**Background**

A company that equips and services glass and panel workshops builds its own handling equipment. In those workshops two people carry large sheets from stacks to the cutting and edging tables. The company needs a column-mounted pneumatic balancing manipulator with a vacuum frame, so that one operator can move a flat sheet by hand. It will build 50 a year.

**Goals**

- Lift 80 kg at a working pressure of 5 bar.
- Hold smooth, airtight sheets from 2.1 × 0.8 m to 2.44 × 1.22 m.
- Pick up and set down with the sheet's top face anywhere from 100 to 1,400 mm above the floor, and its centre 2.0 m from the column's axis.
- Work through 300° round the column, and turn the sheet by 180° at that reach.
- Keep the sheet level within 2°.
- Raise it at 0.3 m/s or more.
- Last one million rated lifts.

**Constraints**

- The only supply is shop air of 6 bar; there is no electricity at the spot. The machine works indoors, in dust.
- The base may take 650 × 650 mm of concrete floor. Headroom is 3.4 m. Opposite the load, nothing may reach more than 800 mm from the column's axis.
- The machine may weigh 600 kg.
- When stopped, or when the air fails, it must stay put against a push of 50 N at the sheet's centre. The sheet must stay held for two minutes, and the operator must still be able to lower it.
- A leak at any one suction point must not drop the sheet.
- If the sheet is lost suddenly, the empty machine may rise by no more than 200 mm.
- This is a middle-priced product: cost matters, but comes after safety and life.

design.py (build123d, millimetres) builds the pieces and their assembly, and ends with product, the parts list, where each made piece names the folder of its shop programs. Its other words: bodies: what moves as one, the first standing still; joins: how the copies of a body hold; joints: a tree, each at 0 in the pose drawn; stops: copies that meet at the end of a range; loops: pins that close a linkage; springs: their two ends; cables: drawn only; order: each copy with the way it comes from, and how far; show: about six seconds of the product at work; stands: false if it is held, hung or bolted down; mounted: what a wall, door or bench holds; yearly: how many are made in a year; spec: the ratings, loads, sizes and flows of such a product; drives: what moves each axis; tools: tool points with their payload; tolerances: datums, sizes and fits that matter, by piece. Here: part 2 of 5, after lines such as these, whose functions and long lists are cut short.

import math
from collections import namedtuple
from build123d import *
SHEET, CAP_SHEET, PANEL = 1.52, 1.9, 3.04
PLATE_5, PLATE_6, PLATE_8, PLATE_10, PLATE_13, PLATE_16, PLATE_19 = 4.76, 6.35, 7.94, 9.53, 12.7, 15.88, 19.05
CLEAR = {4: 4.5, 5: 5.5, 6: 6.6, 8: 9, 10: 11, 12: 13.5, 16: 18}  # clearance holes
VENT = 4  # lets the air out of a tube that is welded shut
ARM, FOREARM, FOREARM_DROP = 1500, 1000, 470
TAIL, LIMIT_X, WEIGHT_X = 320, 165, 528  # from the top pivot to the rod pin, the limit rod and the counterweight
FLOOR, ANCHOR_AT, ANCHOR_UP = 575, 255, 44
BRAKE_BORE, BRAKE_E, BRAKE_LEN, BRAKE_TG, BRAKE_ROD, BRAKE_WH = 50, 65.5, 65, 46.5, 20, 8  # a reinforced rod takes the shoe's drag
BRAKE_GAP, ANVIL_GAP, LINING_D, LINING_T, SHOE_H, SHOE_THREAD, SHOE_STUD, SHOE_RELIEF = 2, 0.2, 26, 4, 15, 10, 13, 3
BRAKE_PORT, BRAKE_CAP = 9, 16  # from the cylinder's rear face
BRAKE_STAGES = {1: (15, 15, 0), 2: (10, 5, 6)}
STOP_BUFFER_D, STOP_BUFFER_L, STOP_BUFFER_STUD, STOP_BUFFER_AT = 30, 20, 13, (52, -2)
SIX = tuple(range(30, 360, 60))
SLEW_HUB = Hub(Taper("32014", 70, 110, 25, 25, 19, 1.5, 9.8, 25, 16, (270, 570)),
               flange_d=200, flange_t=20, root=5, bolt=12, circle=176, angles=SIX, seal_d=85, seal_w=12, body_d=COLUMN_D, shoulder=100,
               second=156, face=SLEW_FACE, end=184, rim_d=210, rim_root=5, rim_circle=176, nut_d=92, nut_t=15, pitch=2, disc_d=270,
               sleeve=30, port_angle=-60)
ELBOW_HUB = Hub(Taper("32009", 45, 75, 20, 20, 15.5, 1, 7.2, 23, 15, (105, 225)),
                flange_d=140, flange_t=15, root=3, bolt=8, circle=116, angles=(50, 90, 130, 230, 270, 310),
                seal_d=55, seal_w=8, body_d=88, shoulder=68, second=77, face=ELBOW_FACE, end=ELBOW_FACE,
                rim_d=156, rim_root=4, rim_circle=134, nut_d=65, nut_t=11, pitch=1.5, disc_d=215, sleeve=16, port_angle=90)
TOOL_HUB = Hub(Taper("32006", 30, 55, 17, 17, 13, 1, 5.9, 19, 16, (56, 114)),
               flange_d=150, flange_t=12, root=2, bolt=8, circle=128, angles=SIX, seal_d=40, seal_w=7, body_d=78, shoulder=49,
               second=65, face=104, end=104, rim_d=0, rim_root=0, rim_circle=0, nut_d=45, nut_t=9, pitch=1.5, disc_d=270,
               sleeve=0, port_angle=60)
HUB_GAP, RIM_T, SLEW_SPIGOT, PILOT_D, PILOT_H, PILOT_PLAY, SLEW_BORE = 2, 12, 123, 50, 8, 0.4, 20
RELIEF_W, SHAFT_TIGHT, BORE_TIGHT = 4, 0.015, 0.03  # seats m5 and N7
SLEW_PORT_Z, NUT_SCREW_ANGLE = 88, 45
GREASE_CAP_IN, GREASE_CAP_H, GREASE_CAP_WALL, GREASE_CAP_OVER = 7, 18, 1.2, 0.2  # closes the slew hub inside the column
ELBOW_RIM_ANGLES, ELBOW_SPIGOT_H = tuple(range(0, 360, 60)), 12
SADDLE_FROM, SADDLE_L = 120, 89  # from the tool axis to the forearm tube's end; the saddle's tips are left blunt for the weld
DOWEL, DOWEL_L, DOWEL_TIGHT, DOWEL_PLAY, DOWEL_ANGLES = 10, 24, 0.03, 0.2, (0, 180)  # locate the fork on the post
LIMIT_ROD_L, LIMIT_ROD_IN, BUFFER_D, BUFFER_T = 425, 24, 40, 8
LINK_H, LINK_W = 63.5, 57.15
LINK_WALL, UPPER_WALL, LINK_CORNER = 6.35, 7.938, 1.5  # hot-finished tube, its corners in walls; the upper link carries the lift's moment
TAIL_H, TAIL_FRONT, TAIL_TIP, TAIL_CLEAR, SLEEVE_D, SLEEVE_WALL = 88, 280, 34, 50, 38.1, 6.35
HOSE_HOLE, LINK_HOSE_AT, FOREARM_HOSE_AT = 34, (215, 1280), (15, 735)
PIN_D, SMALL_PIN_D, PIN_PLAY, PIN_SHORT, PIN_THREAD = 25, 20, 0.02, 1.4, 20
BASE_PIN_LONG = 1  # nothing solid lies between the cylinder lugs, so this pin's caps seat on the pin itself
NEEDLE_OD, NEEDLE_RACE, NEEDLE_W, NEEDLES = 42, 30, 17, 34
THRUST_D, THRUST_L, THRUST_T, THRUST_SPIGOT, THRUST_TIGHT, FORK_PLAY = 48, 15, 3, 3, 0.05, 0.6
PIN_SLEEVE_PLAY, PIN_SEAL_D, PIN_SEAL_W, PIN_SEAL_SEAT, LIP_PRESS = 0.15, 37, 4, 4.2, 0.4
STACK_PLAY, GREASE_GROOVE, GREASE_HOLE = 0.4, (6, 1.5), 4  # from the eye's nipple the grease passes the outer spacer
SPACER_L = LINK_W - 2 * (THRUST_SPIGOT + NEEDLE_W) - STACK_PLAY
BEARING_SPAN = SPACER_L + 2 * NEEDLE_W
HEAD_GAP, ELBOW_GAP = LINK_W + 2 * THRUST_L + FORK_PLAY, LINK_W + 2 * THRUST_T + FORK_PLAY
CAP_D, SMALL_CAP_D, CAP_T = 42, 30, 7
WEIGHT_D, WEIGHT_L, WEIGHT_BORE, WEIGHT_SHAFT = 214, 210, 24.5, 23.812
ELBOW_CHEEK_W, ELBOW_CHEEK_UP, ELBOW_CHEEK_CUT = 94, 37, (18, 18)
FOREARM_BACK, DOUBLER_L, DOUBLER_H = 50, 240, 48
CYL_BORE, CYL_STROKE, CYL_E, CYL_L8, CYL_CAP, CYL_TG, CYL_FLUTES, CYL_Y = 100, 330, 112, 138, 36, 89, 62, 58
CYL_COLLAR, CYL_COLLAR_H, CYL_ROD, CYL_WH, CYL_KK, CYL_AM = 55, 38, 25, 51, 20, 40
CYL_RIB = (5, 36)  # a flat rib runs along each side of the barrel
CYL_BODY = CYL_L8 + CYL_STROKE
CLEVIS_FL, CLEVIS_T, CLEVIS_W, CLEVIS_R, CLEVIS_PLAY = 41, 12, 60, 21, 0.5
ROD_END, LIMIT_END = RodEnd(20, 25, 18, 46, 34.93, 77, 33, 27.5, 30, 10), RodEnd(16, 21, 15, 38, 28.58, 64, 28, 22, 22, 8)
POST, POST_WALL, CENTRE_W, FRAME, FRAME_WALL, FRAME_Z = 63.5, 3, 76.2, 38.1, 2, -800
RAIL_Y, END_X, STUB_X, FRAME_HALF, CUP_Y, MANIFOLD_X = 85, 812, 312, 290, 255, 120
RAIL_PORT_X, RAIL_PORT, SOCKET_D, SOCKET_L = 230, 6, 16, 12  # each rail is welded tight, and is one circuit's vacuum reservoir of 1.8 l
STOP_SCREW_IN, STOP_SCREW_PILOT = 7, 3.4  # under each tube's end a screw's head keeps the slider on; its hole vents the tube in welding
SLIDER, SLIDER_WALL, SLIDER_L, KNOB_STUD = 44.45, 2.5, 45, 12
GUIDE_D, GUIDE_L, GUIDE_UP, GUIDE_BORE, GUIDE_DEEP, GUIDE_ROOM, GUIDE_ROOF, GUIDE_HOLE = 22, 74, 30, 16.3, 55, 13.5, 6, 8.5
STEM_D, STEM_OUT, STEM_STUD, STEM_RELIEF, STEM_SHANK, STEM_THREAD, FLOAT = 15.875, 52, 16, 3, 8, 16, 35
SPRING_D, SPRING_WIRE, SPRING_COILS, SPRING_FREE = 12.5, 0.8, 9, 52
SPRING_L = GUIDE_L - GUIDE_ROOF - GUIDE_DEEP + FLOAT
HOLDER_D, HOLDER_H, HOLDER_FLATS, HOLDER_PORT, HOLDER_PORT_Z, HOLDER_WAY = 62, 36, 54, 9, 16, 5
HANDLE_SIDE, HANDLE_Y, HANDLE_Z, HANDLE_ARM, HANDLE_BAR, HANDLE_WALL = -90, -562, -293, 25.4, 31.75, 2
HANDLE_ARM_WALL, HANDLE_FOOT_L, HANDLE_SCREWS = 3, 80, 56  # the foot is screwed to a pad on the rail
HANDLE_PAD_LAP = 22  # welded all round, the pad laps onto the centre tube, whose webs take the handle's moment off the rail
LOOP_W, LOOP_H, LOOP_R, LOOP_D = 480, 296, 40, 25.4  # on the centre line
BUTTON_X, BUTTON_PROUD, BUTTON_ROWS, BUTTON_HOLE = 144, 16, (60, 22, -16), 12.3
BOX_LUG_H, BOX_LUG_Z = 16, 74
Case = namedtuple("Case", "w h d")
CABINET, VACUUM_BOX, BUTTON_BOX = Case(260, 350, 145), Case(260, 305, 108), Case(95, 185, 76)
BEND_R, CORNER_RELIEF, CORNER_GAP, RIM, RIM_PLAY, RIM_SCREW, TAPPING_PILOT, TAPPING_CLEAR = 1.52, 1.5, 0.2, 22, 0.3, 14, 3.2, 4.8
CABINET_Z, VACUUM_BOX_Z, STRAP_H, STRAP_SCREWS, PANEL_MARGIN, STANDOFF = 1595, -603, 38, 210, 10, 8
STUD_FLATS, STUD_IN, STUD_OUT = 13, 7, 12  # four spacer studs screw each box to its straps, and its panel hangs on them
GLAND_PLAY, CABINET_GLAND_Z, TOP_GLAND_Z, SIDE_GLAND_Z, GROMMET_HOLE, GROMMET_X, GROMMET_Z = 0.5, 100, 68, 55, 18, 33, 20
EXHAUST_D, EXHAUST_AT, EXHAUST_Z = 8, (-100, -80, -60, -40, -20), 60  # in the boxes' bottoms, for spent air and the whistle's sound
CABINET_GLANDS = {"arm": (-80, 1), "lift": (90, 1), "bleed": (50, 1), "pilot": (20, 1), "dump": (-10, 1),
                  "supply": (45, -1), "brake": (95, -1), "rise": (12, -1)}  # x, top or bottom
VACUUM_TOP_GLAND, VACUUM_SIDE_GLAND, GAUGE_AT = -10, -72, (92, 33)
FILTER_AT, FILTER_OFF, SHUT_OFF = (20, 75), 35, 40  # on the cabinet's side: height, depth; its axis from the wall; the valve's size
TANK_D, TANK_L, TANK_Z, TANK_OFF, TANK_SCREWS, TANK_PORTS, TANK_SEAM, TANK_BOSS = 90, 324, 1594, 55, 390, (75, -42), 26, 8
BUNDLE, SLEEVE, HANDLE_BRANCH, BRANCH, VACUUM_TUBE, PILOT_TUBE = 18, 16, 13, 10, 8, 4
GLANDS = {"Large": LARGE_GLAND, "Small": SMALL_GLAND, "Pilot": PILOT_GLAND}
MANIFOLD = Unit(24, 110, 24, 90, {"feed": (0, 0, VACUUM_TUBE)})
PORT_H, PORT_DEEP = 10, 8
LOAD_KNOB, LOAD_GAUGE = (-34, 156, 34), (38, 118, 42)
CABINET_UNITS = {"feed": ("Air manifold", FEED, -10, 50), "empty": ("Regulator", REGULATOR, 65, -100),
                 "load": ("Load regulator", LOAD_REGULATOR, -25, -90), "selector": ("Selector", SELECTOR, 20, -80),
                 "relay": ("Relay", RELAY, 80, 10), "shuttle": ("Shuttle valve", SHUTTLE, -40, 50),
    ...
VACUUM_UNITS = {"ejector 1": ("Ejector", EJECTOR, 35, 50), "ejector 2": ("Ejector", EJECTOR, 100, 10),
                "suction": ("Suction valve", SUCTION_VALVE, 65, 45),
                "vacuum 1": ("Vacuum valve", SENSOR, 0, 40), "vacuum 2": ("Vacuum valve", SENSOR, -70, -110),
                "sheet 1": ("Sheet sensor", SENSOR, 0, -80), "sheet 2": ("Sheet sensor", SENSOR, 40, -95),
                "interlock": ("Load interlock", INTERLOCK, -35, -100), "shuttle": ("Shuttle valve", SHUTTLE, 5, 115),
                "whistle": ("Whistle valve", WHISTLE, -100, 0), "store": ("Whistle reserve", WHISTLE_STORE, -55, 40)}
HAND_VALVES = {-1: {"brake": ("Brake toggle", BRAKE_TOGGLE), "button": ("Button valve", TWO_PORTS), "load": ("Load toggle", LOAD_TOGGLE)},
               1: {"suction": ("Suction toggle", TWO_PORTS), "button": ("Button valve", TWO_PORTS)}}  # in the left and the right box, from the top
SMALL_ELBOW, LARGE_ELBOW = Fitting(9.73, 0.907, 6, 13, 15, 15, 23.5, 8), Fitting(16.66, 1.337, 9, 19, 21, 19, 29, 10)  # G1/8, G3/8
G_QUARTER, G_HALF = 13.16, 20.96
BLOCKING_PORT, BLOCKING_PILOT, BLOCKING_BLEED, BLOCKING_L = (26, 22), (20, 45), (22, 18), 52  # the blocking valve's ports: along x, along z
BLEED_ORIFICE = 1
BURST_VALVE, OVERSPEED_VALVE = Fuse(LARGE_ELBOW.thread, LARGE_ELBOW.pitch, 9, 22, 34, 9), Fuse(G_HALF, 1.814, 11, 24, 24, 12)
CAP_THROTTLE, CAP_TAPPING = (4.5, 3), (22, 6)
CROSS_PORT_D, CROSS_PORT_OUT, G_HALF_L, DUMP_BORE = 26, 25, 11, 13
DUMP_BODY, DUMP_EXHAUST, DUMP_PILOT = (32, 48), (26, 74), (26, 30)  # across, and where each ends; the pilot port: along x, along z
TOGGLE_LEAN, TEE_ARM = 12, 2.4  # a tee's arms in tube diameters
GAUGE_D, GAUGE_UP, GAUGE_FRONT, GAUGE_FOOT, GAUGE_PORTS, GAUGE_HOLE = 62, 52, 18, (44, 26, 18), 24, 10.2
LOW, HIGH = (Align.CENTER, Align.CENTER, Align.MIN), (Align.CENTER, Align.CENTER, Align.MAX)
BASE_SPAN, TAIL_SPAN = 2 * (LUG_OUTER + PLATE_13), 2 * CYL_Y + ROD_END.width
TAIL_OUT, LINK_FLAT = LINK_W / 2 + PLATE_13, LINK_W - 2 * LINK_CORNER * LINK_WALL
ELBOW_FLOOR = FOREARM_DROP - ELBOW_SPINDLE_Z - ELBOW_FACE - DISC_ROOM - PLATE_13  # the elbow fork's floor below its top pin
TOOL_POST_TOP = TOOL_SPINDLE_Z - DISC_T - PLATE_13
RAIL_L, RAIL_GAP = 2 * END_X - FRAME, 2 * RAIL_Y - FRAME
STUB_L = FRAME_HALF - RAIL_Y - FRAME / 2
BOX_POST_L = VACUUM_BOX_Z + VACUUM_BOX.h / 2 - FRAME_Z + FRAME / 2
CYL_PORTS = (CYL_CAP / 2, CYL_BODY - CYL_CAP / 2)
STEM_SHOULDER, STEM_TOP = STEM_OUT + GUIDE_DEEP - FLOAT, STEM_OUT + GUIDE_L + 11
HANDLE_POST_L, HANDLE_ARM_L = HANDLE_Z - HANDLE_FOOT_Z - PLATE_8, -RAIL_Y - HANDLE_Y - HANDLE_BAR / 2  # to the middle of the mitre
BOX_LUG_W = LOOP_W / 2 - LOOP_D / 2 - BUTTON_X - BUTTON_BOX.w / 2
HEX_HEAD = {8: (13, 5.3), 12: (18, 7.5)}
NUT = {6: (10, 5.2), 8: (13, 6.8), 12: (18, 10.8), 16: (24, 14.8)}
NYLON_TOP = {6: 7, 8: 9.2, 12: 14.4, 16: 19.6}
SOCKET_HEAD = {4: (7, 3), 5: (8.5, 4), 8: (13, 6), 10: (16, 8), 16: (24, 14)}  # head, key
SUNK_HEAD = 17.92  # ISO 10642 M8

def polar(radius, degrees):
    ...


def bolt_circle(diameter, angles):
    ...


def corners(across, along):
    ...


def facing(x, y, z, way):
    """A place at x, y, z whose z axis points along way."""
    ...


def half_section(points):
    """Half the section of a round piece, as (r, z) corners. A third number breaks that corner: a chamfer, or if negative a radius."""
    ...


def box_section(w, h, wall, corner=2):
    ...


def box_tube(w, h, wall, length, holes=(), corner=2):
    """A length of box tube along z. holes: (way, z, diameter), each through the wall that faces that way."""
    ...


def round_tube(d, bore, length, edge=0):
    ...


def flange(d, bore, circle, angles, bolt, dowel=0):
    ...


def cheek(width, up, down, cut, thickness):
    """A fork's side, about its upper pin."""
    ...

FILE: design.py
def make_tail_plate():
    half, tip = TAIL_H / 2, LINK_H / 2 - LINK_CORNER * UPPER_WALL
    with BuildPart() as plate:
        with BuildSketch():
            Polygon((-WEIGHT_X, -half), (TAIL_FRONT - TAIL_TIP, -half), (TAIL_FRONT, -tip), (TAIL_FRONT, tip),
                    (TAIL_FRONT - TAIL_TIP, half), (-WEIGHT_X, half), align=None)
            with Locations((-WEIGHT_X, 0)):
                Circle(half)
            for x, d in ((0, TAIL_CLEAR), (-LIMIT_X, 16.5), (-TAIL, SMALL_PIN_D), (-WEIGHT_X, WEIGHT_BORE)):
                with Locations((x, 0)):
                    Circle(d / 2, mode=Mode.SUBTRACT)
        extrude(amount=PLATE_13)
    return plate.part


def make_tail_sleeve():
    return round_tube(SLEEVE_D, SLEEVE_D - 2 * SLEEVE_WALL, LINK_W)


def make_counterweight():
    with BuildPart() as drum:
        revolve(half_section([(WEIGHT_BORE / 2, 0, 1), (WEIGHT_D / 2, 0, 2), (WEIGHT_D / 2, WEIGHT_L, 2),
                              (WEIGHT_BORE / 2, WEIGHT_L, 1)]), Axis.Z)
    return drum.part


def pin(d, length, edge=1):
    """Tapped M8 at both ends."""
    with BuildPart() as shaft:
        Cylinder(d / 2, length)
        if edge:
            chamfer(shaft.edges().filter_by(GeomType.CIRCLE), edge)
        with Locations(*[facing(0, 0, side * length / 2, (0, 0, side)) for side in (-1, 1)]):
            Cylinder(8 / 2, PIN_THREAD, align=HIGH, mode=Mode.SUBTRACT)
    return shaft.part


def make_head_pin():
    return pin(PIN_D - PIN_PLAY, HEAD_GAP + 2 * PLATE_16 - PIN_SHORT)


def make_elbow_pin():
    return pin(PIN_D - PIN_PLAY, ELBOW_GAP + 2 * PLATE_13 - PIN_SHORT)


def make_tail_pin():
    return pin(SMALL_PIN_D - PIN_PLAY, TAIL_SPAN - PIN_SHORT)


def make_base_pin():
    return pin(SMALL_PIN_D - 3 * PIN_PLAY, BASE_SPAN + BASE_PIN_LONG)


def make_weight_shaft():
    return pin(WEIGHT_SHAFT, 2 * (TAIL_OUT + WEIGHT_L) - PIN_SHORT, edge=0)


def pin_cap(d):
    with BuildPart() as cap:
        revolve(half_section([(CLEAR[8] / 2, 0), (d / 2, 0), (d / 2, CAP_T, 1.5), (SUNK_HEAD / 2, CAP_T),
                              (CLEAR[8] / 2, CAP_T - (SUNK_HEAD - CLEAR[8]) / 2)]), Axis.Z)
    return cap.part


def make_pin_cap():
    return pin_cap(CAP_D)


def make_small_cap():
    return pin_cap(SMALL_CAP_D)


def make_bearing_spacer():
    return round_tube(NEEDLE_RACE - 0.2, PIN_D + 0.3, SPACER_L, 0.3)


def pin_sleeve(gap):
    """From a bearing's inner ring to the fork's cheek. The seal runs on it."""
    return round_tube(NEEDLE_RACE, PIN_D + PIN_SLEEVE_PLAY, (gap - BEARING_SPAN) / 2, 0.3)


def make_head_pin_sleeve():
    return pin_sleeve(HEAD_GAP)


def make_elbow_pin_sleeve():
    return pin_sleeve(ELBOW_GAP)


def make_outer_spacer():
    """Between the two outer rings in a link's eye. It centres the bearing spacer until the pin is in."""
    r, bore, (width, deep) = NEEDLE_OD / 2 - 0.1, NEEDLE_RACE / 2 + 0.4, GREASE_GROOVE
    near, far = (SPACER_L - width) / 2, (SPACER_L + width) / 2
    with BuildPart() as ring:
        revolve(half_section([(bore, 0, 0.3), (r, 0, 0.3), (r, near), (r - deep, near), (r - deep, far), (r, far),
                              (r, SPACER_L, 0.3), (bore, SPACER_L, 0.3)]), Axis.Z)
        with Locations(facing(0, 0, SPACER_L / 2, (0, 1, 0))):
            Cylinder(GREASE_HOLE / 2, NEEDLE_OD, mode=Mode.SUBTRACT)
    return ring.part


def thrust_ring(length):
    """z = 0 on the eye's face."""
    bore, spigot, seal = NEEDLE_RACE / 2 + 0.3, (NEEDLE_OD - BORE_TIGHT + THRUST_TIGHT) / 2, (PIN_SEAL_D - BORE_TIGHT) / 2
    with BuildPart() as ring:
        revolve(half_section([(bore, -THRUST_SPIGOT, 0.3), (spigot, -THRUST_SPIGOT, 0.3), (spigot, 0), (THRUST_D / 2, 0),
                              (THRUST_D / 2, length, 0.5), (seal, length, 0.3), (seal, length - PIN_SEAL_SEAT),
                              (bore, length - PIN_SEAL_SEAT, 0.3)]), Axis.Z)
    return ring.part


def make_thrust_collar():
    return thrust_ring(THRUST_L)


def make_thrust_washer():
    return thrust_ring(THRUST_T)


def make_rod_end_spacer():
    return round_tube(26, SMALL_PIN_D + 0.3, CYL_Y - ROD_END.width / 2 - TAIL_OUT)


def make_limit_spacer():
    return round_tube(21, LIMIT_END.d + 0.3, (LINK_W - LIMIT_END.width) / 2, 0.3)


# ======== Elbow and forearm

def make_elbow_cheek():
    return cheek(ELBOW_CHEEK_W, ELBOW_CHEEK_UP, ELBOW_FLOOR, ELBOW_CHEEK_CUT, PLATE_13)


def make_elbow_flange():
    """Its spigot passes through the brake disc, and centres and closes the housing."""
    hub, spigot = ELBOW_HUB, ELBOW_HUB.bearing.od / 2 - 0.15
    with BuildPart() as plate:
        revolve(half_section([(0, -ELBOW_SPIGOT_H), (spigot, -ELBOW_SPIGOT_H, 1), (spigot, 0), (hub.rim_d / 2, 0, 1),
                              (hub.rim_d / 2, PLATE_13, 1), (0, PLATE_13)]), Axis.Z)
        with Locations(*bolt_circle(hub.rim_circle, ELBOW_RIM_ANGLES)):
            Cylinder(CLEAR[hub.bolt] / 2, PLATE_13, align=LOW, mode=Mode.SUBTRACT)
    return plate.part


def make_forearm():
    holes = [(way, x + FOREARM_BACK, HOSE_HOLE) for way, x in zip(((0, -1, 0), (-1, 0, 0)), FOREARM_HOSE_AT)]
    return box_tube(LINK_W, LINK_H, LINK_WALL, FOREARM_BACK + FOREARM - SADDLE_FROM, holes, LINK_CORNER)


def make_forearm_saddle():
    # The forearm's end is a piece of its own, so that it is coped, and the housing on it is bored, within the mill's travel
    with BuildPart() as saddle:
        extrude(box_section(LINK_W, LINK_H, LINK_WALL, LINK_CORNER), amount=SADDLE_L)
        with Locations(facing(0, 0, SADDLE_FROM, (0, 1, 0))):
            Cylinder(TOOL_HUB.body_d / 2, 2 * LINK_H, mode=Mode.SUBTRACT)
    return saddle.part


def make_forearm_flange():
    return flange(ELBOW_HUB.flange_d, PILOT_D + PILOT_PLAY, ELBOW_HUB.circle, ELBOW_HUB.angles, ELBOW_HUB.bolt)


def make_forearm_doubler():
    with BuildPart() as plate:
        with BuildSketch():
            RectangleRounded(DOUBLER_L, DOUBLER_H, 3, align=(Align.MIN, Align.CENTER))
        extrude(amount=PLATE_5)
    return plate.part


def tube_cap(w, h, radius):
    with BuildPart() as cap:
        with BuildSketch():
            RectangleRounded(w - 1, h - 1, radius)
        extrude(amount=CAP_SHEET)
    return cap.part


def make_forearm_cap():
    return tube_cap(LINK_W, LINK_H, LINK_CORNER * LINK_WALL)


# ======== Vacuum frame

UNDERSIDE = (0, -1, 0)


def make_post_flange():
    return flange(TOOL_HUB.flange_d, PILOT_D + PILOT_PLAY, TOOL_HUB.circle, SIX, TOOL_HUB.bolt)


def make_tool_post():
    return box_tube(POST, POST, POST_WALL, TOOL_POST_TOP - FRAME_Z - FRAME / 2)


def make_centre_tube():
    return box_tube(CENTRE_W, FRAME, POST_WALL, RAIL_GAP, [(UNDERSIDE, RAIL_GAP / 2, VENT)])


def make_frame_rail():
    return box_tube(FRAME, FRAME, FRAME_WALL, RAIL_L, [((-1, 0, 0), RAIL_L / 2 + RAIL_PORT_X, RAIL_PORT)])


def make_frame_end():
    return box_tube(FRAME, FRAME, FRAME_WALL, 2 * FRAME_HALF,
                    [(UNDERSIDE, z, STOP_SCREW_PILOT) for z in (STOP_SCREW_IN, 2 * FRAME_HALF - STOP_SCREW_IN)])


def make_frame_stub():
    return box_tube(FRAME, FRAME, FRAME_WALL, STUB_L, [(UNDERSIDE, STOP_SCREW_IN, STOP_SCREW_PILOT)])


def make_frame_cap():
    return tube_cap(FRAME, FRAME, 2 * FRAME_WALL)


def make_box_post():
    return box_tube(FRAME, FRAME, FRAME_WALL, BOX_POST_L)


def make_manifold_web():
    with BuildPart() as plate:
        with BuildSketch():
            Rectangle(FRAME - 4 * FRAME_WALL, RAIL_GAP)
            with GridLocations(0, MANIFOLD.holes, 1, 2):
                Circle(CLEAR[5] / 2, mode=Mode.SUBTRACT)
        extrude(amount=PANEL)
    return plate.part


def make_slider():
    return box_tube(SLIDER, SLIDER, SLIDER_WALL, SLIDER_L, [((-1, 0, 0), SLIDER_L / 2, CLEAR[6])])  # for the knob, under its weld nut


def make_stem_guide():
    with BuildPart() as guide:
        revolve(half_section([(GUIDE_BORE / 2, 0, 0.5), (GUIDE_D / 2, 0, 0.5), (GUIDE_D / 2, GUIDE_L, 1),
                              (GUIDE_HOLE / 2, GUIDE_L), (GUIDE_HOLE / 2, GUIDE_L - GUIDE_ROOF),
                              (GUIDE_ROOM / 2, GUIDE_L - GUIDE_ROOF), (GUIDE_ROOM / 2, GUIDE_DEEP), (GUIDE_BORE / 2, GUIDE_DEEP)]), Axis.Z)
    return guide.part


def make_cup_stem():
    """M12 into the holder, M8 for the nut that hangs it in its guide."""
    with BuildPart() as stem:
        revolve(half_section([(0, -STEM_STUD), (6, -STEM_STUD, 1.2), (6, -STEM_RELIEF), (4.8, -STEM_RELIEF),
                              (4.8, 0), (STEM_D / 2, 0), (STEM_D / 2, STEM_SHOULDER, 0.3),
                              (STEM_SHANK / 2, STEM_SHOULDER), (STEM_SHANK / 2, STEM_TOP, 1), (0, STEM_TOP)]), Axis.Z)
    return stem.part


def make_stem_spring():
    return round_tube(SPRING_D, SPRING_D - 2 * SPRING_WIRE, SPRING_L)


def make_cup_holder():
    with BuildPart() as holder:
        Cylinder(HOLDER_D / 2, HOLDER_H, align=LOW)
        chamfer(holder.edges().filter_by(GeomType.CIRCLE), 1)
        Box(HOLDER_FLATS, HOLDER_D, HOLDER_H, align=LOW, mode=Mode.INTERSECT)  # spanner flats
        Hole(12 / 2)  # M12: the stem above, the cup below
        with Locations(facing(HOLDER_FLATS / 2, 0, HOLDER_PORT_Z, (1, 0, 0))):
            Cylinder(SMALL_ELBOW.thread / 2, HOLDER_PORT, align=HIGH, mode=Mode.SUBTRACT)  # G1/8
            Cylinder(HOLDER_WAY / 2, HOLDER_FLATS / 2, align=HIGH, mode=Mode.SUBTRACT)
    return holder.part


# ======== Handle

def mitred_tube(length, holes=()):
    with BuildPart() as tube:
        add(box_tube(HANDLE_ARM, HANDLE_ARM, HANDLE_ARM_WALL, length + HANDLE_ARM, holes))
        split(bisect_by=Plane((0, 0, length), z_dir=(-1, 0, 1)), keep=Keep.BOTTOM)
    return tube.part


def handle_plate(hole, thickness, lap=0):
    with BuildPart() as plate:
        with BuildSketch():
            with Locations((0, lap / 2)):
                RectangleRounded(HANDLE_FOOT_L, FRAME - 1 + lap, 3)
            with GridLocations(HANDLE_SCREWS, 0, 2, 1):
                Circle(hole / 2, mode=Mode.SUBTRACT)
        extrude(amount=thickness)
    return plate.part


def make_handle_pad():
    return handle_plate(8, PLATE_10, HANDLE_PAD_LAP)  # M8


def make_handle_foot():
    return handle_plate(CLEAR[8], PLATE_8)


def make_handle_post():
    return mitred_tube(HANDLE_POST_L)


def make_handle_arm():
    return mitred_tube(HANDLE_ARM_L, [((-1, 0, 0), 30, VENT)])


def make_handle_bar():
    with BuildPart() as bar:
        with Locations((0, 0, 4 - LOOP_H / 2)):
            add(box_tube(HANDLE_BAR, HANDLE_BAR, HANDLE_WALL, LOOP_H - 8))
        with Locations(*[facing(0, 0, side * LOOP_H / 2, (0, 1, 0)) for side in (-1, 1)]):
            Cylinder(LOOP_D / 2, 2 * HANDLE_BAR, mode=Mode.SUBTRACT)  # coped to the loop
    return bar.part


def make_loop_half():
    with BuildPart() as loop:
        with BuildLine() as path:
            FilletPolyline((0, LOOP_H / 2), (LOOP_W / 2, LOOP_H / 2), (LOOP_W / 2, -LOOP_H / 2), (0, -LOOP_H / 2), radius=LOOP_R)
        with BuildSketch(Plane((0, LOOP_H / 2, 0), z_dir=(1, 0, 0))):
            Circle(LOOP_D / 2)
            Circle(LOOP_D / 2 - HANDLE_WALL, mode=Mode.SUBTRACT)
        sweep(path=path.line)
    return loop.part


def make_box_lug():
    with BuildPart() as lug:
        Box(BOX_LUG_W, BOX_LUG_H, PLATE_5, align=(Align.MIN, Align.CENTER, Align.MIN))
    return lug.part


# ======== Folded boxes

def channel_section(width, depth):
    with BuildSketch() as section:
        for inset, radius, mode in ((0, BEND_R + SHEET, Mode.ADD), (SHEET, BEND_R, Mode.SUBTRACT)):
            with Locations((0, inset)):
                RectangleRounded(width - 2 * inset, 3 * depth, radius, align=(Align.CENTER, Align.MIN), mode=mode)
        Rectangle(width, depth, align=(Align.CENTER, Align.MIN), mode=Mode.INTERSECT)
    return section.sketch


def tray(case, holes):
    """A floor with four walls folded up, relieved at the corners. holes: (place on the outside, diameter)."""
    bend = BEND_R + SHEET
    with BuildPart() as box:
        for plane, across, along in ((Plane.XZ, case.w, case.h), (Plane.YZ, case.h, case.w)):
            extrude(plane * channel_section(across, case.d), amount=along / 2 - bend - CORNER_RELIEF, both=True)
            with BuildSketch(plane):
                with Locations(*[(side * (across - SHEET) / 2, bend + CORNER_RELIEF) for side in (-1, 1)]):
                    Rectangle(SHEET, case.d - bend - CORNER_RELIEF, align=(Align.CENTER, Align.MIN))
            extrude(amount=along / 2 - SHEET - CORNER_GAP, both=True)  # the walls meet corner to corner
        for place, d in holes:
            with Locations(place):
                Cylinder(d / 2, 3 * SHEET, mode=Mode.SUBTRACT)
    return box.part


def on_floor(x, y):
    return facing(x, y, 0, (0, 0, -1))


def on_end(case, x, side, z):
    return facing(x, side * case.h / 2, z, (0, side, 0))


def on_side(case, side, y, z):
    return facing(side * case.w / 2, y, z, (side, 0, 0))


def cover_of(case):
    return Case(case.w + 2 * (SHEET + RIM_PLAY), case.h + 2 * (SHEET + RIM_PLAY), RIM)


def cover_screws(case, outer, z):
    """Two in each end of a cabinet, one in each end of a button box."""
    return [on_end(outer, x, side, z) for side in (-1, 1) for x in ((0,) if case == BUTTON_BOX else (-case.w / 3, case.w / 3))]


def strap_screws(case):
    return corners(STRAP_SCREWS, case.h - STRAP_H - 10)


def case_body(case, holes):
    return tray(case, holes + [(place, TAPPING_PILOT) for place in cover_screws(case, case, case.d + SHEET + BEND_R - RIM_SCREW)])


def case_cover(case, holes=()):
    return tray(cover_of(case), [*holes, *[(place, TAPPING_CLEAR) for place in cover_screws(case, cover_of(case), RIM_SCREW)]])


def filter_screws():
    return [on_side(CABINET, 1, FILTER_AT[0] + 25, FILTER_AT[1] + z) for z in (-16, 16)]


def cabinet_glands():
    return {name: on_end(CABINET, x, side, CABINET_GLAND_Z) for name, (x, side) in CABINET_GLANDS.items()}


def vacuum_glands():
    """The bundle's on top, and one toward each end of the frame."""
    return {"arm": on_end(VACUUM_BOX, VACUUM_TOP_GLAND, 1, TOP_GLAND_Z),
            **{end: on_side(VACUUM_BOX, -end, VACUUM_SIDE_GLAND, SIDE_GLAND_Z) for end in (-1, 1)}}


def gauge_ports():
    return [on_end(VACUUM_BOX, GAUGE_AT[0] + side * GAUGE_PORTS / 2, 1, GAUGE_AT[1]) for side in (1, -1)]


def box_grommet(end):
    """In the top of the left or right button box, toward the handle's middle."""
    return on_end(BUTTON_BOX, end * GROMMET_X, 1, GROMMET_Z)


def gland_size(name):
    return {"arm": "Large", "pilot": "Pilot", "bleed": "Pilot", "dump": "Pilot", "rise": "Pilot"}.get(name, "Small")


def wall_box(case, glands, holes):
    return case_body(case, [*[(on_floor(*p), CLEAR[6]) for p in strap_screws(case)], *holes,
                            *[(on_end(case, x, -1, EXHAUST_Z), EXHAUST_D) for x in EXHAUST_AT],
                            *[(place, GLANDS[gland_size(name)].thread + GLAND_PLAY) for name, place in glands.items()]])


def make_cabinet():
    return wall_box(CABINET, cabinet_glands(), [(place, CLEAR[5]) for place in filter_screws()])

def make_cabinet_cover():
    *_, x, y = CABINET_UNITS["load"]
    return case_cover(CABINET, [(on_floor(-x, y + along), hole) for along, _, hole in (LOAD_KNOB, LOAD_GAUGE)])


def make_vacuum_box():
    return wall_box(VACUUM_BOX, vacuum_glands(), [(place, GAUGE_HOLE) for place in gauge_ports()])


def make_vacuum_box_cover():
    return case_cover(VACUUM_BOX)


def button_box(end):
    return case_body(BUTTON_BOX, [*[(on_floor(0, y), BUTTON_HOLE) for y in BUTTON_ROWS[:len(HAND_VALVES[end])]],
                                  (box_grommet(end), GROMMET_HOLE)])


def make_left_button_box():
    return button_box(-1)


def make_right_button_box():
    return button_box(1)


def make_button_box_cover():
    return case_cover(BUTTON_BOX)


def make_box_strap():
    with BuildPart() as strap:
        with BuildSketch():
            RectangleRounded(CABINET.w, STRAP_H, 2)
            with GridLocations(STRAP_SCREWS, 0, 2, 1):
                Circle(6 / 2, mode=Mode.SUBTRACT)  # M6
        extrude(amount=PLATE_6)
    return strap.part


def unit_screws(units):
    return [(x, y + side * unit.holes / 2) for _, unit, x, y in units.values() for side in (-1, 1)]


def valve_panel(case, units):
    with BuildPart() as panel:
        with BuildSketch():
            RectangleRounded(case.w - 2 * PANEL_MARGIN, case.h - 2 * PANEL_MARGIN, 5)
            with Locations(*strap_screws(case)):
                Circle(CLEAR[6] / 2, mode=Mode.SUBTRACT)
            with Locations(*unit_screws(units)):
                Circle(CLEAR[5] / 2, mode=Mode.SUBTRACT)
        extrude(amount=PANEL)
    return panel.part


def make_cabinet_panel():
    return valve_panel(CABINET, CABINET_UNITS)


def make_vacuum_panel():
    return valve_panel(VACUUM_BOX, VACUUM_UNITS)


# ======== Bought: fasteners

def hexagon(flats, height, bore=0):
    with BuildPart() as head:
        Cylinder(flats / math.sqrt(3), height, align=LOW)
        chamfer(head.edges().filter_by(GeomType.CIRCLE), flats * 0.06)
        with BuildSketch():
            RegularPolygon(flats / 2 - 0.01, 6, major_radius=False)
        extrude(amount=height, mode=Mode.INTERSECT)
        if bore:
            Cylinder(bore / 2, height, align=LOW, mode=Mode.SUBTRACT)
    return head.part


def shank(d, length):
    with BuildPart() as rod:
        Cylinder(d / 2, length, align=HIGH)
        chamfer(rod.edges().group_by(Axis.Z)[0], 0.6)
    return rod.part


def key_socket(flats, top, depth):
    with BuildPart() as socket:
        with BuildSketch(Plane.XY.offset(top)):
            RegularPolygon(flats / 2, 6, major_radius=False)
        extrude(amount=-depth)
    return socket.part


def make_hex_bolt(d, length):
    with BuildPart() as bolt:
        add([hexagon(*HEX_HEAD[d]), shank(d, length)])
    return bolt.part


def make_socket_screw(d, length):
    head, key = SOCKET_HEAD[d]
    with BuildPart() as screw:
        Cylinder(head / 2, d, align=LOW)
        chamfer(screw.edges().group_by(Axis.Z)[-1], d / 10)
        add(shank(d, length))
        add(key_socket(key, d, 0.55 * d), mode=Mode.SUBTRACT)
    return screw.part


def make_sunk_screw(length):
    with BuildPart() as screw:
        Cone(4, SUNK_HEAD / 2, SUNK_HEAD / 2 - 4, align=HIGH)
        add(shank(8, length))
        add(key_socket(5, 0, 3.5), mode=Mode.SUBTRACT)
    return screw.part


def make_tapping_screw():
    with BuildPart() as screw:
        Cylinder(4, 3.1, align=LOW)
        fillet(screw.edges().group_by(Axis.Z)[-1], 1.8)
        add(shank(4.2, 9.5))
        with Locations((0, 0, 3.1), Location((0, 0, 3.1), (0, 0, 90))):
            Box(4.2, 0.9, 1.8, align=HIGH, mode=Mode.SUBTRACT)
    return screw.part


def make_lock_nut(d):
    flats, height = NUT[d]
    with BuildPart() as nut:
        add(hexagon(flats, height, d))
        with Locations((0, 0, height)):
            Cone(0.47 * flats, 0.4 * flats, NYLON_TOP[d] - height, align=LOW)
        Cylinder(d / 2, NYLON_TOP[d], align=LOW, mode=Mode.SUBTRACT)
    return nut.part


def make_nut(flats, height, d):
    return hexagon(flats, height, d)


def make_ring(d, bore, thickness):
    return round_tube(d, bore, thickness)


def make_threaded_rod():
    return shank(LIMIT_END.d, LIMIT_ROD_L)


def make_anchor_stud():
    """What stands above the concrete."""
    with BuildPart() as stud:
        Cylinder(16 / 2, ANCHOR_UP, align=LOW)
        chamfer(stud.edges().group_by(Axis.Z)[-1], 1.5)
    return stud.part


def make_dowel():
    with BuildPart() as dowel:
        Cylinder(DOWEL / 2, DOWEL_L, align=LOW)
        chamfer(dowel.edges().filter_by(GeomType.CIRCLE), 1)
    return dowel.part


def make_port_plug():
    with BuildPart() as screw:
        add(shank(6, 8))
        add(key_socket(3, 0, 3.1), mode=Mode.SUBTRACT)
    return screw.part


def make_stop_buffer():
    with BuildPart() as pad:
        Cylinder(STOP_BUFFER_D / 2, STOP_BUFFER_L, align=LOW)
        fillet(pad.edges().group_by(Axis.Z)[-1], 2)
        add(shank(8, STOP_BUFFER_STUD))
    return pad.part


def make_panel_stud():
    """Its hexagon seats on z = 0."""
    with BuildPart() as stud:
        add([hexagon(STUD_FLATS, STANDOFF), shank(6, STUD_IN)])
        with Locations(Pos(0, 0, STANDOFF) * Rot(180, 0, 0)):
            add(shank(6, STUD_OUT))
    return stud.part


def make_weld_socket():
    return round_tube(SOCKET_D, SMALL_ELBOW.thread, SOCKET_L)


def make_spindle_nut(hub):
    with BuildPart() as nut:
        revolve(half_section([(hub.bearing.bore / 2, 0), (hub.seal_d / 2 - 1, 0), (hub.nut_d / 2, 3),
                              (hub.nut_d / 2, hub.nut_t, 0.5), (hub.bearing.bore / 2, hub.nut_t)]), Axis.Z)
        with PolarLocations(hub.nut_d / 2, 4):
            Box(5, 6, hub.nut_t, align=LOW, mode=Mode.SUBTRACT)
        with Locations(facing(*polar(hub.nut_d / 2, NUT_SCREW_ANGLE), hub.nut_t / 2, (*polar(1, NUT_SCREW_ANGLE), 0))):
            Cylinder(3, 0.6, align=HIGH, mode=Mode.SUBTRACT)  # its locking screw
            add(key_socket(3, 0, 3.5), mode=Mode.SUBTRACT)
    return nut.part


def make_star_knob():
    with BuildPart() as knob:
        with BuildSketch(Plane.XY.offset(10)) as star:
            Circle(16)
            with PolarLocations(18, 7):
                Circle(4.8, mode=Mode.SUBTRACT)
            fillet(star.vertices(), 1.9)
        extrude(amount=11)
        chamfer(knob.faces().sort_by(Axis.Z)[-1].edges(), 1)
        Cylinder(6, 10, align=LOW)
        add(shank(6, KNOB_STUD))
    return knob.part


def make_grease_nipple():
    with BuildPart() as nipple:
        add([hexagon(7, 3), shank(6, 5.5)])
        revolve(half_section([(0, 3), (3, 3), (2.45, 4.4), (2.45, 5.8), (3.25, 6.8), (3.25, 7.9), (1.6, 10.5), (0, 10.5)]), Axis.Z)
    return nipple.part


# ======== Bought: bearings and seals

def roller_cone(b):
    """A roller's half angle and lean, its distance from the apex that both races share, and that apex's height."""
    pitch_r, angle = (b.bore + b.od) / 4, math.radians(b.angle)
    half = math.atan(b.roller * math.sin(angle) / (2 * pitch_r + b.roller * math.cos(angle)))
    reach = pitch_r / math.sin(angle - half)
    return half, angle - half, reach, b.t - 0.53 * b.b - reach * math.cos(angle - half)


def make_taper_outer(b):
    slope, apex = math.tan(math.radians(b.angle)), roller_cone(b)[3]
    with BuildPart() as ring:
        revolve(half_section([(0.04 - apex * slope, 0), (b.od / 2, 0, b.corner), (b.od / 2, b.cw), (0.04 + (b.cw - apex) * slope, b.cw)]),
                Axis.Z)
    return ring.part


def make_taper_inner(b):
    """The cone with its rollers between two ribs."""
    half, lean, reach, apex = roller_cone(b)
    slope, long = math.tan(lean - half), 0.68 * b.b
    low, high = b.t - 0.87 * b.b, b.t - 0.19 * b.b
    r_low, r_high = (low - apex) * slope + 0.05, (high - apex) * slope + 0.05
    with BuildPart() as ring:
        with Locations(*[Rot(0, 0, 360 * k / b.n) * Pos(0, 0, apex) * Rot(0, math.degrees(lean), 0) * Pos(0, 0, reach)
                         for k in range(b.n)]):
            Cone((reach - long / 2) * math.tan(half), (reach + long / 2) * math.tan(half), long)
        revolve(half_section([(b.bore / 2, b.t - b.b), (r_low + 0.12 * b.roller, b.t - b.b),
                              (r_low + 0.12 * b.roller, low), (r_low, low), (r_high, high),
                              (r_high + 0.35 * b.roller, high), (r_high + 0.35 * b.roller, b.t), (b.bore / 2, b.t, b.corner)]), Axis.Z)
    return ring.part


def make_shaft_seal(shaft, bore, w):
    r, h = shaft / 2, (bore - shaft) / 2
    case = [(0.93, 0), (1, 0.1), (1, 0.9), (0.93, 1), (0.76, 1), (0.72, 0.95), (0.72, 0.28)]
    lip = [(0.3, 0.28), (0.25, 0.42), (0.4, 0.6), (0.4, 0.88), (0.23, 0.95), (-LIP_PRESS / w, 0.72), (0.2, 0.28), (0.22, 0)]
    with BuildPart() as seal:
        revolve(half_section([(r + a * h, b * w) for a, b in case] + [(r + a * w, b * w) for a, b in lip]), Axis.Z)
    return seal.part


def make_hub_seal(hub):
    return make_shaft_seal(hub.seal_d, hub.bearing.od, hub.seal_w)


def make_grease_cap():
    """Its bead seats on z = 0."""
    r, wall = (SLEW_HUB.bearing.od + GREASE_CAP_OVER) / 2, GREASE_CAP_WALL
    with BuildPart() as cap:
        revolve(half_section([(r - wall, -GREASE_CAP_IN), (r, -GREASE_CAP_IN, 0.5), (r, 0), (r + 2, 0), (r + 2, 2 * wall), (r, 2 * wall),
                              (r, GREASE_CAP_H, -4), (0, GREASE_CAP_H), (0, GREASE_CAP_H - wall), (r - wall, GREASE_CAP_H - wall, wall - 4)]),
                Axis.Z)
    return cap.part


def make_needle_outer():
    """The outer ring, full of needles."""
    race, half = NEEDLE_RACE / 2 + 0.03, NEEDLE_W / 2
    with BuildPart() as ring:
        revolve(half_section([(race + 0.2, -half), (NEEDLE_OD / 2, -half, 0.3), (NEEDLE_OD / 2, half, 0.3),
                              (race + 0.2, half), (race + 0.2, 6), (race + 2.9, 6), (race + 2.9, -6), (race + 0.2, -6)]), Axis.Z)
        with PolarLocations(race + 1.5, NEEDLES):
            Cylinder(1.5, 11.8)
    return ring.part


def make_needle_inner():
    with BuildPart() as ring:
        Cylinder(NEEDLE_RACE / 2, NEEDLE_W)
        Hole(PIN_D / 2)
    return ring.part


def make_rod_end(end):
    with BuildPart() as body:
        Cylinder(end.eye_d / 2, end.eye_w, rotation=(90, 0, 0))
        chamfer(body.edges().filter_by(GeomType.CIRCLE), end.eye_w * 0.1)
        with Locations((0, 0, -end.h)):
            Cylinder(end.neck / 2 - 0.1, end.h - end.ball / 4 - end.eye_d / 4, align=LOW)
            add(hexagon(end.flats, end.hexagon))
            Cylinder(end.d / 2, end.thread, align=LOW, mode=Mode.SUBTRACT)
        Sphere(end.ball / 2 + 0.03, rotation=(90, 0, 0), mode=Mode.SUBTRACT)
    return body.part


def make_rod_end_ball(end):
    with BuildPart() as ball:
        Sphere(end.ball / 2, rotation=(90, 0, 0))
        Box(2 * end.ball, end.width, 2 * end.ball, mode=Mode.INTERSECT)
        Cylinder(end.d / 2, end.width, rotation=(90, 0, 0), mode=Mode.SUBTRACT)
    return ball.part


# ======== Bought: air cylinders

def make_cylinder_barrel():
    """z = 0 on the rear face, the ports toward +x."""
    with BuildPart() as body:
        with BuildSketch(Plane.XY, Plane.XY.offset(CYL_BODY - CYL_CAP)):
            RectangleRounded(CYL_E, CYL_E, 10)
            with Locations(*corners(CYL_E, CYL_FLUTES), *corners(CYL_FLUTES, CYL_E)):
                Circle(3.5, mode=Mode.SUBTRACT)  # flutes beside the corner bosses
        extrude(amount=CYL_CAP)
        with BuildSketch(Plane.XY.offset(CYL_CAP)):
            Circle(CYL_BORE / 2 + 4)
            with GridLocations(CYL_TG, CYL_TG, 2, 2):
                Circle(10.5)
            with PolarLocations(CYL_BORE / 2 + 6, 4, 45):
                Rectangle(14, 20)
            with PolarLocations((CYL_E - CYL_RIB[0]) / 2 - 1, 4):
                Rectangle(*CYL_RIB)
            Circle(CYL_BORE / 2, mode=Mode.SUBTRACT)
        extrude(amount=CYL_BODY - 2 * CYL_CAP)
        with Locations((0, 0, CYL_BODY)):
            Cylinder(CYL_COLLAR / 2, CYL_COLLAR_H, align=LOW)
            Cylinder(CYL_ROD / 2 + 0.1, 2 * CYL_COLLAR_H, mode=Mode.SUBTRACT)
        with Locations((0, 0, 0), (0, 0, CYL_BODY)):
            with GridLocations(CYL_TG, CYL_TG, 2, 2):
                Cylinder(10 / 2, 32, mode=Mode.SUBTRACT)
        for z, inward in zip(CYL_PORTS, (1, -1)):
            with Locations(facing(CYL_E / 2, 0, z, (1, 0, 0))):
                Cylinder(G_HALF / 2, 14, align=HIGH, mode=Mode.SUBTRACT)
                Cylinder(5, 26, align=HIGH, mode=Mode.SUBTRACT)
            with Locations(facing(CYL_E / 2 - 20, 0, z, (0, 0, inward))):
                Cylinder(4, CYL_CAP / 2, align=LOW, mode=Mode.SUBTRACT)  # the port's way into the chamber
    return body.part


def make_cylinder_rod():
    """Piston and rod, drawn fully in."""
    low, high, r, shoulder = CYL_CAP + 0.1, CYL_BODY - CYL_CAP - CYL_STROKE - 0.1, CYL_BORE / 2 - 0.1, CYL_BODY + CYL_WH
    with BuildPart() as rod:
        revolve(half_section([(0, low), (r, low, 1), (r, low + 12), (r - 5, low + 12), (r - 5, high - 12),
                              (r, high - 12), (r, high, 1), (CYL_ROD / 2, high),
                              (CYL_ROD / 2, shoulder), (CYL_KK / 2, shoulder), (CYL_KK / 2, shoulder + CYL_AM, 1), (0, shoulder + CYL_AM)]),
                Axis.Z)
    return rod.part


def make_rear_eye():
    """About its pin, which lies along y."""
    with BuildPart() as eye:
        with BuildSketch(Plane.XY.offset(CLEVIS_FL - CLEVIS_T)):
            RectangleRounded(CYL_E, CYL_E, 10)
            with GridLocations(CYL_TG, CYL_TG, 2, 2):
                Circle(CLEAR[10] / 2, mode=Mode.SUBTRACT)
        extrude(amount=CLEVIS_T)
        with BuildSketch(Plane.XZ):
            Circle(CLEVIS_R)
            Rectangle(2 * CLEVIS_R, CLEVIS_FL - CLEVIS_T, align=(Align.CENTER, Align.MIN))
            Circle(SMALL_PIN_D / 2, mode=Mode.SUBTRACT)
        extrude(amount=CLEVIS_W / 2, both=True)
    return eye.part


def brake_chambers(stages):
    """Where each piston's chamber begins."""
    return [BRAKE_CAP + k * sum(BRAKE_STAGES[stages]) for k in range(stages)]


def make_brake_cylinder(stages):
    """z = 0 on the rear face, the port toward -y."""
    piston, stroke, wall = BRAKE_STAGES[stages]
    with BuildPart() as body:
        with BuildSketch():
            RectangleRounded(BRAKE_E, BRAKE_E, 6)
            with Locations((BRAKE_E / 2, 0), (-BRAKE_E / 2, 0)):
                Rectangle(6, 5, mode=Mode.SUBTRACT)
        extrude(amount=BRAKE_LEN)
        with GridLocations(BRAKE_TG, BRAKE_TG, 2, 2):
            Cylinder(8 / 2, 15, align=LOW, mode=Mode.SUBTRACT)
        with Locations(*[(0, 0, z) for z in brake_chambers(stages)]):
            Cylinder(BRAKE_BORE / 2, piston + stroke, align=LOW, mode=Mode.SUBTRACT)
            Cylinder(BRAKE_ROD / 2 + 0.1, BRAKE_LEN, align=LOW, mode=Mode.SUBTRACT)
        for z in brake_chambers(stages)[1:]:
            with BuildSketch(Plane.XY.offset(z - wall)):
                Rectangle(2 * BRAKE_E, 2 * BRAKE_E)
                RectangleRounded(BRAKE_E - 1, BRAKE_E - 1, 5.5, mode=Mode.SUBTRACT)
            extrude(amount=1, mode=Mode.SUBTRACT)  # the seam between two stages
        with Locations(facing(0, -BRAKE_E / 2, BRAKE_PORT, (0, -1, 0))):
            Cylinder(SMALL_ELBOW.thread / 2, 8, align=HIGH, mode=Mode.SUBTRACT)
            Cylinder(2.5, 23, align=HIGH, mode=Mode.SUBTRACT)
        with Locations((0, -12, BRAKE_PORT)):
            Cylinder(2, 8, align=LOW, mode=Mode.SUBTRACT)
    return body.part


def make_brake_rod(stages):
    top, piston = BRAKE_LEN + BRAKE_WH, BRAKE_STAGES[stages][0]
    with BuildPart() as rod:
        with Locations((0, 0, BRAKE_CAP)):
            Cylinder(BRAKE_ROD / 2, top - BRAKE_CAP, align=LOW)
        with Locations(*[(0, 0, z) for z in brake_chambers(stages)]):
            Cylinder(BRAKE_BORE / 2 - 0.1, piston, align=LOW)
        with Locations((0, 0, top)):
            Cylinder(SHOE_THREAD / 2, 16, align=HIGH, mode=Mode.SUBTRACT)
        for z in brake_chambers(stages)[1:]:  # the air reaches the second piston through the rod
            with Locations((0, 0, z)):
                Cylinder(2, z - BRAKE_CAP, align=HIGH, mode=Mode.SUBTRACT)
            with Locations((0, 0, z - 1.5)):
                Cylinder(1.25, 2 * BRAKE_ROD, rotation=(90, 0, 0), mode=Mode.SUBTRACT)
    return rod.part


def make_brake_lining():
    with BuildPart() as lining:
        Cylinder(LINING_D / 2, LINING_T, align=LOW)
    return lining.part


# ======== Bought: air and vacuum parts

def make_elbow_fitting(f):
    """Its hexagon seats on z = 0; the tube goes in from +x."""
    with BuildPart() as elbow:
        add([hexagon(f.flats, 5), shank(f.thread, f.length)])
        with Locations((0, 0, 5)):
            Cylinder(f.body / 2 - 1.5, f.height - 5, align=LOW)
        with Locations(facing(-f.body / 2, 0, f.height, (1, 0, 0))):
            Cylinder(f.body / 2, f.reach + f.body / 2, align=LOW)
        with Locations(facing(f.reach, 0, f.height, (1, 0, 0))):
            Cylinder(f.tube / 2 + 0.1, f.reach + 3, align=HIGH, mode=Mode.SUBTRACT)
        with Locations((0, 0, f.height)):
            Cylinder(f.tube / 3, f.height + f.length, align=HIGH, mode=Mode.SUBTRACT)
    return elbow.part


def make_branch_tee(f):
    with BuildPart() as tee:
        add(make_elbow_fitting(f))
        mirror(about=Plane.YZ)
        with Locations(facing(0, 0, f.height, (1, 0, 0))):
            Cylinder(f.tube / 2 + 0.1, 2 * f.reach, mode=Mode.SUBTRACT)
    return tee.part


def make_air_fuse(f):
    """Its hexagon seats on z = 0, and its far end has the same thread inside."""
    with BuildPart() as fuse:
        add([hexagon(f.flats, f.height), shank(f.thread, f.length)])
        Hole(f.bore / 2)
        with Locations((0, 0, f.height)):
            Cylinder(f.thread / 2, f.length + 1, align=HIGH, mode=Mode.SUBTRACT)
    return fuse.part


def make_overspeed_valve():
    """Its tapping points to +x."""
    f = OVERSPEED_VALVE
    with BuildPart() as valve:
        add(make_air_fuse(f))
        with Locations((0, 0, f.height - f.length - 1)):
            Cylinder(f.bore / 2, CAP_THROTTLE[1], align=HIGH)
            Cylinder(CAP_THROTTLE[0] / 2, CAP_THROTTLE[1], align=HIGH, mode=Mode.SUBTRACT)
        with Locations(facing(CAP_TAPPING[0], 0, CAP_TAPPING[1], (1, 0, 0))):
            Cylinder(4.5, CAP_TAPPING[0] - f.thread / 2, align=HIGH)
            Cylinder(PILOT_TUBE / 2 + 0.1, CAP_TAPPING[0], align=HIGH, mode=Mode.SUBTRACT)
    return valve.part


def cross_ports():
    return [facing(0, side * CROSS_PORT_OUT, BLOCKING_PORT[1], (0, side, 0)) for side in (1, -1)]


def make_valve_plug():
    """Its collar seats on z = 0."""
    with BuildPart() as plug:
        add(shank(G_HALF, G_HALF_L))
        Cylinder(CROSS_PORT_D / 2, 3, align=LOW)
        add(key_socket(10, 3, 7), mode=Mode.SUBTRACT)
    return plug.part


def make_dump_valve():
    """Its hexagon seats on z = 0, and its pilot port points to +x. The relief valve and the open exhaust are at its far end."""
    with BuildPart() as valve:
        add([hexagon(27, 8), shank(G_HALF, G_HALF_L)])
        revolve(half_section([(0, 8), (DUMP_BODY[0] / 2, 8, 1), (DUMP_BODY[0] / 2, DUMP_BODY[1], 1), (DUMP_EXHAUST[0] / 2, DUMP_BODY[1]),
                              (DUMP_EXHAUST[0] / 2, DUMP_EXHAUST[1], 1), (0, DUMP_EXHAUST[1])]), Axis.Z)
        with Locations((0, 0, DUMP_PILOT[1])):
            Cylinder(DUMP_BORE / 2, DUMP_PILOT[1] + G_HALF_L, align=HIGH, mode=Mode.SUBTRACT)  # up to the poppet, which is drawn shut
        with Locations((0, 0, DUMP_BODY[1])):
            Cylinder(DUMP_BORE / 2, DUMP_EXHAUST[1], align=LOW, mode=Mode.SUBTRACT)
        with Locations(facing(DUMP_PILOT[0], 0, DUMP_PILOT[1], (1, 0, 0))):
            Cylinder(4.5, DUMP_PILOT[0] / 2, align=HIGH)
            Cylinder(PILOT_TUBE / 2 + 0.1, PORT_H, align=HIGH, mode=Mode.SUBTRACT)
    return valve.part


def make_blocking_valve():
    with BuildPart() as valve:
        add([hexagon(27, 8), shank(G_HALF, 11)])
        with Locations((0, 0, 8)):
            Cylinder(14, BLOCKING_L - 22, align=LOW)
            Cylinder(7, BLOCKING_L - 8, align=LOW)
        with Locations(cross_ports()[0]):
            Cylinder(CROSS_PORT_D / 2, 2 * CROSS_PORT_OUT, align=HIGH)
        with Locations(facing(0, 0, BLOCKING_PILOT[1], (1, 0, 0))):
            Cylinder(4.5, BLOCKING_PILOT[0], align=LOW)
            Cylinder(PILOT_TUBE / 2 + 0.1, BLOCKING_PILOT[0], align=LOW, mode=Mode.SUBTRACT)
        with Locations(facing(0, 0, BLOCKING_PORT[1], (1, 0, 0))):
            Cylinder(11, BLOCKING_PORT[0], align=LOW)
            Cylinder(4.4, BLOCKING_PORT[0], align=LOW, mode=Mode.SUBTRACT)
        with Locations(facing(BLOCKING_PORT[0], 0, BLOCKING_PORT[1], (1, 0, 0))):
            Cylinder(BURST_VALVE.thread / 2, BURST_VALVE.length + 1, align=HIGH, mode=Mode.SUBTRACT)
        with Locations(facing(-BLOCKING_BLEED[0], 0, BLOCKING_BLEED[1], (-1, 0, 0))):
            Cylinder(4.5, BLOCKING_BLEED[0] / 2, align=HIGH)
            Cylinder(PILOT_TUBE / 2 + 0.1, PORT_H, align=HIGH, mode=Mode.SUBTRACT)
            Cylinder(BLEED_ORIFICE / 2, BLOCKING_BLEED[0], align=HIGH, mode=Mode.SUBTRACT)
        with Locations((0, 0, BLOCKING_PORT[1] + 8)):
            Cylinder(7, BLOCKING_PORT[1] + 19, align=HIGH, mode=Mode.SUBTRACT)
        with Locations(*cross_ports()):
            Cylinder(G_HALF / 2, G_HALF_L + 1, align=HIGH, mode=Mode.SUBTRACT)
            Cylinder(DUMP_BORE / 2, CROSS_PORT_OUT, align=HIGH, mode=Mode.SUBTRACT)
    return valve.part


def make_silencer():
    with BuildPart() as silencer:
        add([hexagon(24, 7), shank(G_HALF, 11)])
        Cylinder(11, 44, align=LOW)
        with Locations((0, 0, 40)):
            Cylinder(7, 51, align=HIGH, mode=Mode.SUBTRACT)
    return silencer.part


def make_air_tank():
    """Upright about z, its mounting strap toward +y on the post, its ports toward -y."""
    with BuildPart() as tank:
        Cylinder(TANK_D / 2, TANK_L)
        fillet(tank.edges().filter_by(GeomType.CIRCLE), 22)
        with BuildSketch(Plane.XZ.offset(-TANK_OFF)):
            RectangleRounded(30, TANK_SCREWS + 30, 3)
            with GridLocations(0, TANK_SCREWS, 1, 2):
                Circle(CLEAR[8] / 2, mode=Mode.SUBTRACT)
        extrude(amount=6)
        with Locations((0, TANK_OFF - 10, -100), (0, TANK_OFF - 10, 100)):
            Box(20, 10, 30)
        with Locations(*[facing(0, -TANK_D / 2 - 5, z, (0, -1, 0)) for z in TANK_PORTS]):
            Cylinder(12, 10, align=HIGH)
            Cylinder(LARGE_ELBOW.thread / 2, 14, align=HIGH, mode=Mode.SUBTRACT)
        with Locations(*[(0, 0, side * (TANK_L / 2 - TANK_SEAM)) for side in (-1, 1)]):
            Torus(TANK_D / 2 - 0.8, 2)  # the heads' seams
        with Locations((0, 0, -TANK_L / 2 - TANK_BOSS)):
            Cylinder(11, TANK_BOSS, align=LOW)
            Cylinder(G_QUARTER / 2, TANK_BOSS + 4, align=LOW, mode=Mode.SUBTRACT)
        revolve(half_section([(0, 3 - TANK_L / 2), (TANK_D / 2 - 3, 3 - TANK_L / 2, -19), (TANK_D / 2 - 3, TANK_L / 2 - 3, -19),
                              (0, TANK_L / 2 - 3)]), Axis.Z, mode=Mode.SUBTRACT)
    return tank.part


def make_drain_cock():
    """Its hexagon seats on z = 0; its outlet points to +x, and it is drawn shut."""
    with BuildPart() as cock:
        add([hexagon(17, 7), shank(G_QUARTER, 9)])
        Cylinder(7, 28, align=LOW)
        with Locations(facing(-10, 0, 28, (1, 0, 0))):
            add(hexagon(20, 46))
        with Locations(facing(18, 0, 28, (0, 1, 0))):
            Cylinder(4, 18, align=LOW)
        with Locations((18, 18, 22)):
            Box(9, 5, 26, align=LOW)  # lever
        with Locations(facing(36, 0, 28, (1, 0, 0))):
            Cylinder(4, 12, align=HIGH, mode=Mode.SUBTRACT)
        with Locations((0, 0, 28)):
            Cylinder(4, 37, align=HIGH, mode=Mode.SUBTRACT)
    return cock.part


def make_check_valve():
    with BuildPart() as valve:
        Cylinder(10, 56)
        with Locations((0, 0, -11)):
            add(hexagon(24, 22))
        Hole(5.1)
    return valve.part


def make_tee(tube):
    """Its run lies along y, its branch points down."""
    with BuildPart() as tee:
        for radius, mode in ((0.6 * tube + 2.5, Mode.ADD), (tube / 2 + 0.1, Mode.SUBTRACT)):
            Cylinder(radius, 2 * TEE_ARM * tube, rotation=(90, 0, 0), mode=mode)
            Cylinder(radius - 0.05, TEE_ARM * tube, align=HIGH, mode=mode)
    return tee.part


def make_filter_body():
    """Upright about z, its bracket toward +x, its ports along y."""
    with BuildPart() as unit:
        with BuildSketch(Plane.XY.offset(-24)):
            RectangleRounded(44, 52, 6)
        extrude(amount=48)
        revolve(half_section([(0, -112), (6, -112), (6, -100), (19, -100, -10), (19, -24), (0, -24)]), Axis.Z)  # bowl and drain
        with Locations((FILTER_OFF, 0, 25)):
            Box(16, 48, 20, align=(Align.MAX, Align.CENTER, Align.CENTER))
        with Locations(*[facing(FILTER_OFF, y, 25, (1, 0, 0)) for y in (-16, 16)]):
            Cylinder(5 / 2, 12, align=HIGH, mode=Mode.SUBTRACT)
        with Locations(*[facing(0, side * 26, 0, (0, side, 0)) for side in (-1, 1)]):
            Cylinder(LARGE_ELBOW.thread / 2, 12, align=HIGH, mode=Mode.SUBTRACT)
        Cylinder(5, 52, rotation=(90, 0, 0), mode=Mode.SUBTRACT)
        with Locations((0, 0, 24)):
            Cylinder(12, 8, align=HIGH, mode=Mode.SUBTRACT)  # the bonnet's seat
        with Locations(facing(-22, 0, 0, (-1, 0, 0))):
            Cylinder(SMALL_ELBOW.thread / 2, 10, align=HIGH, mode=Mode.SUBTRACT)  # G1/8 for the gauge
    return unit.part
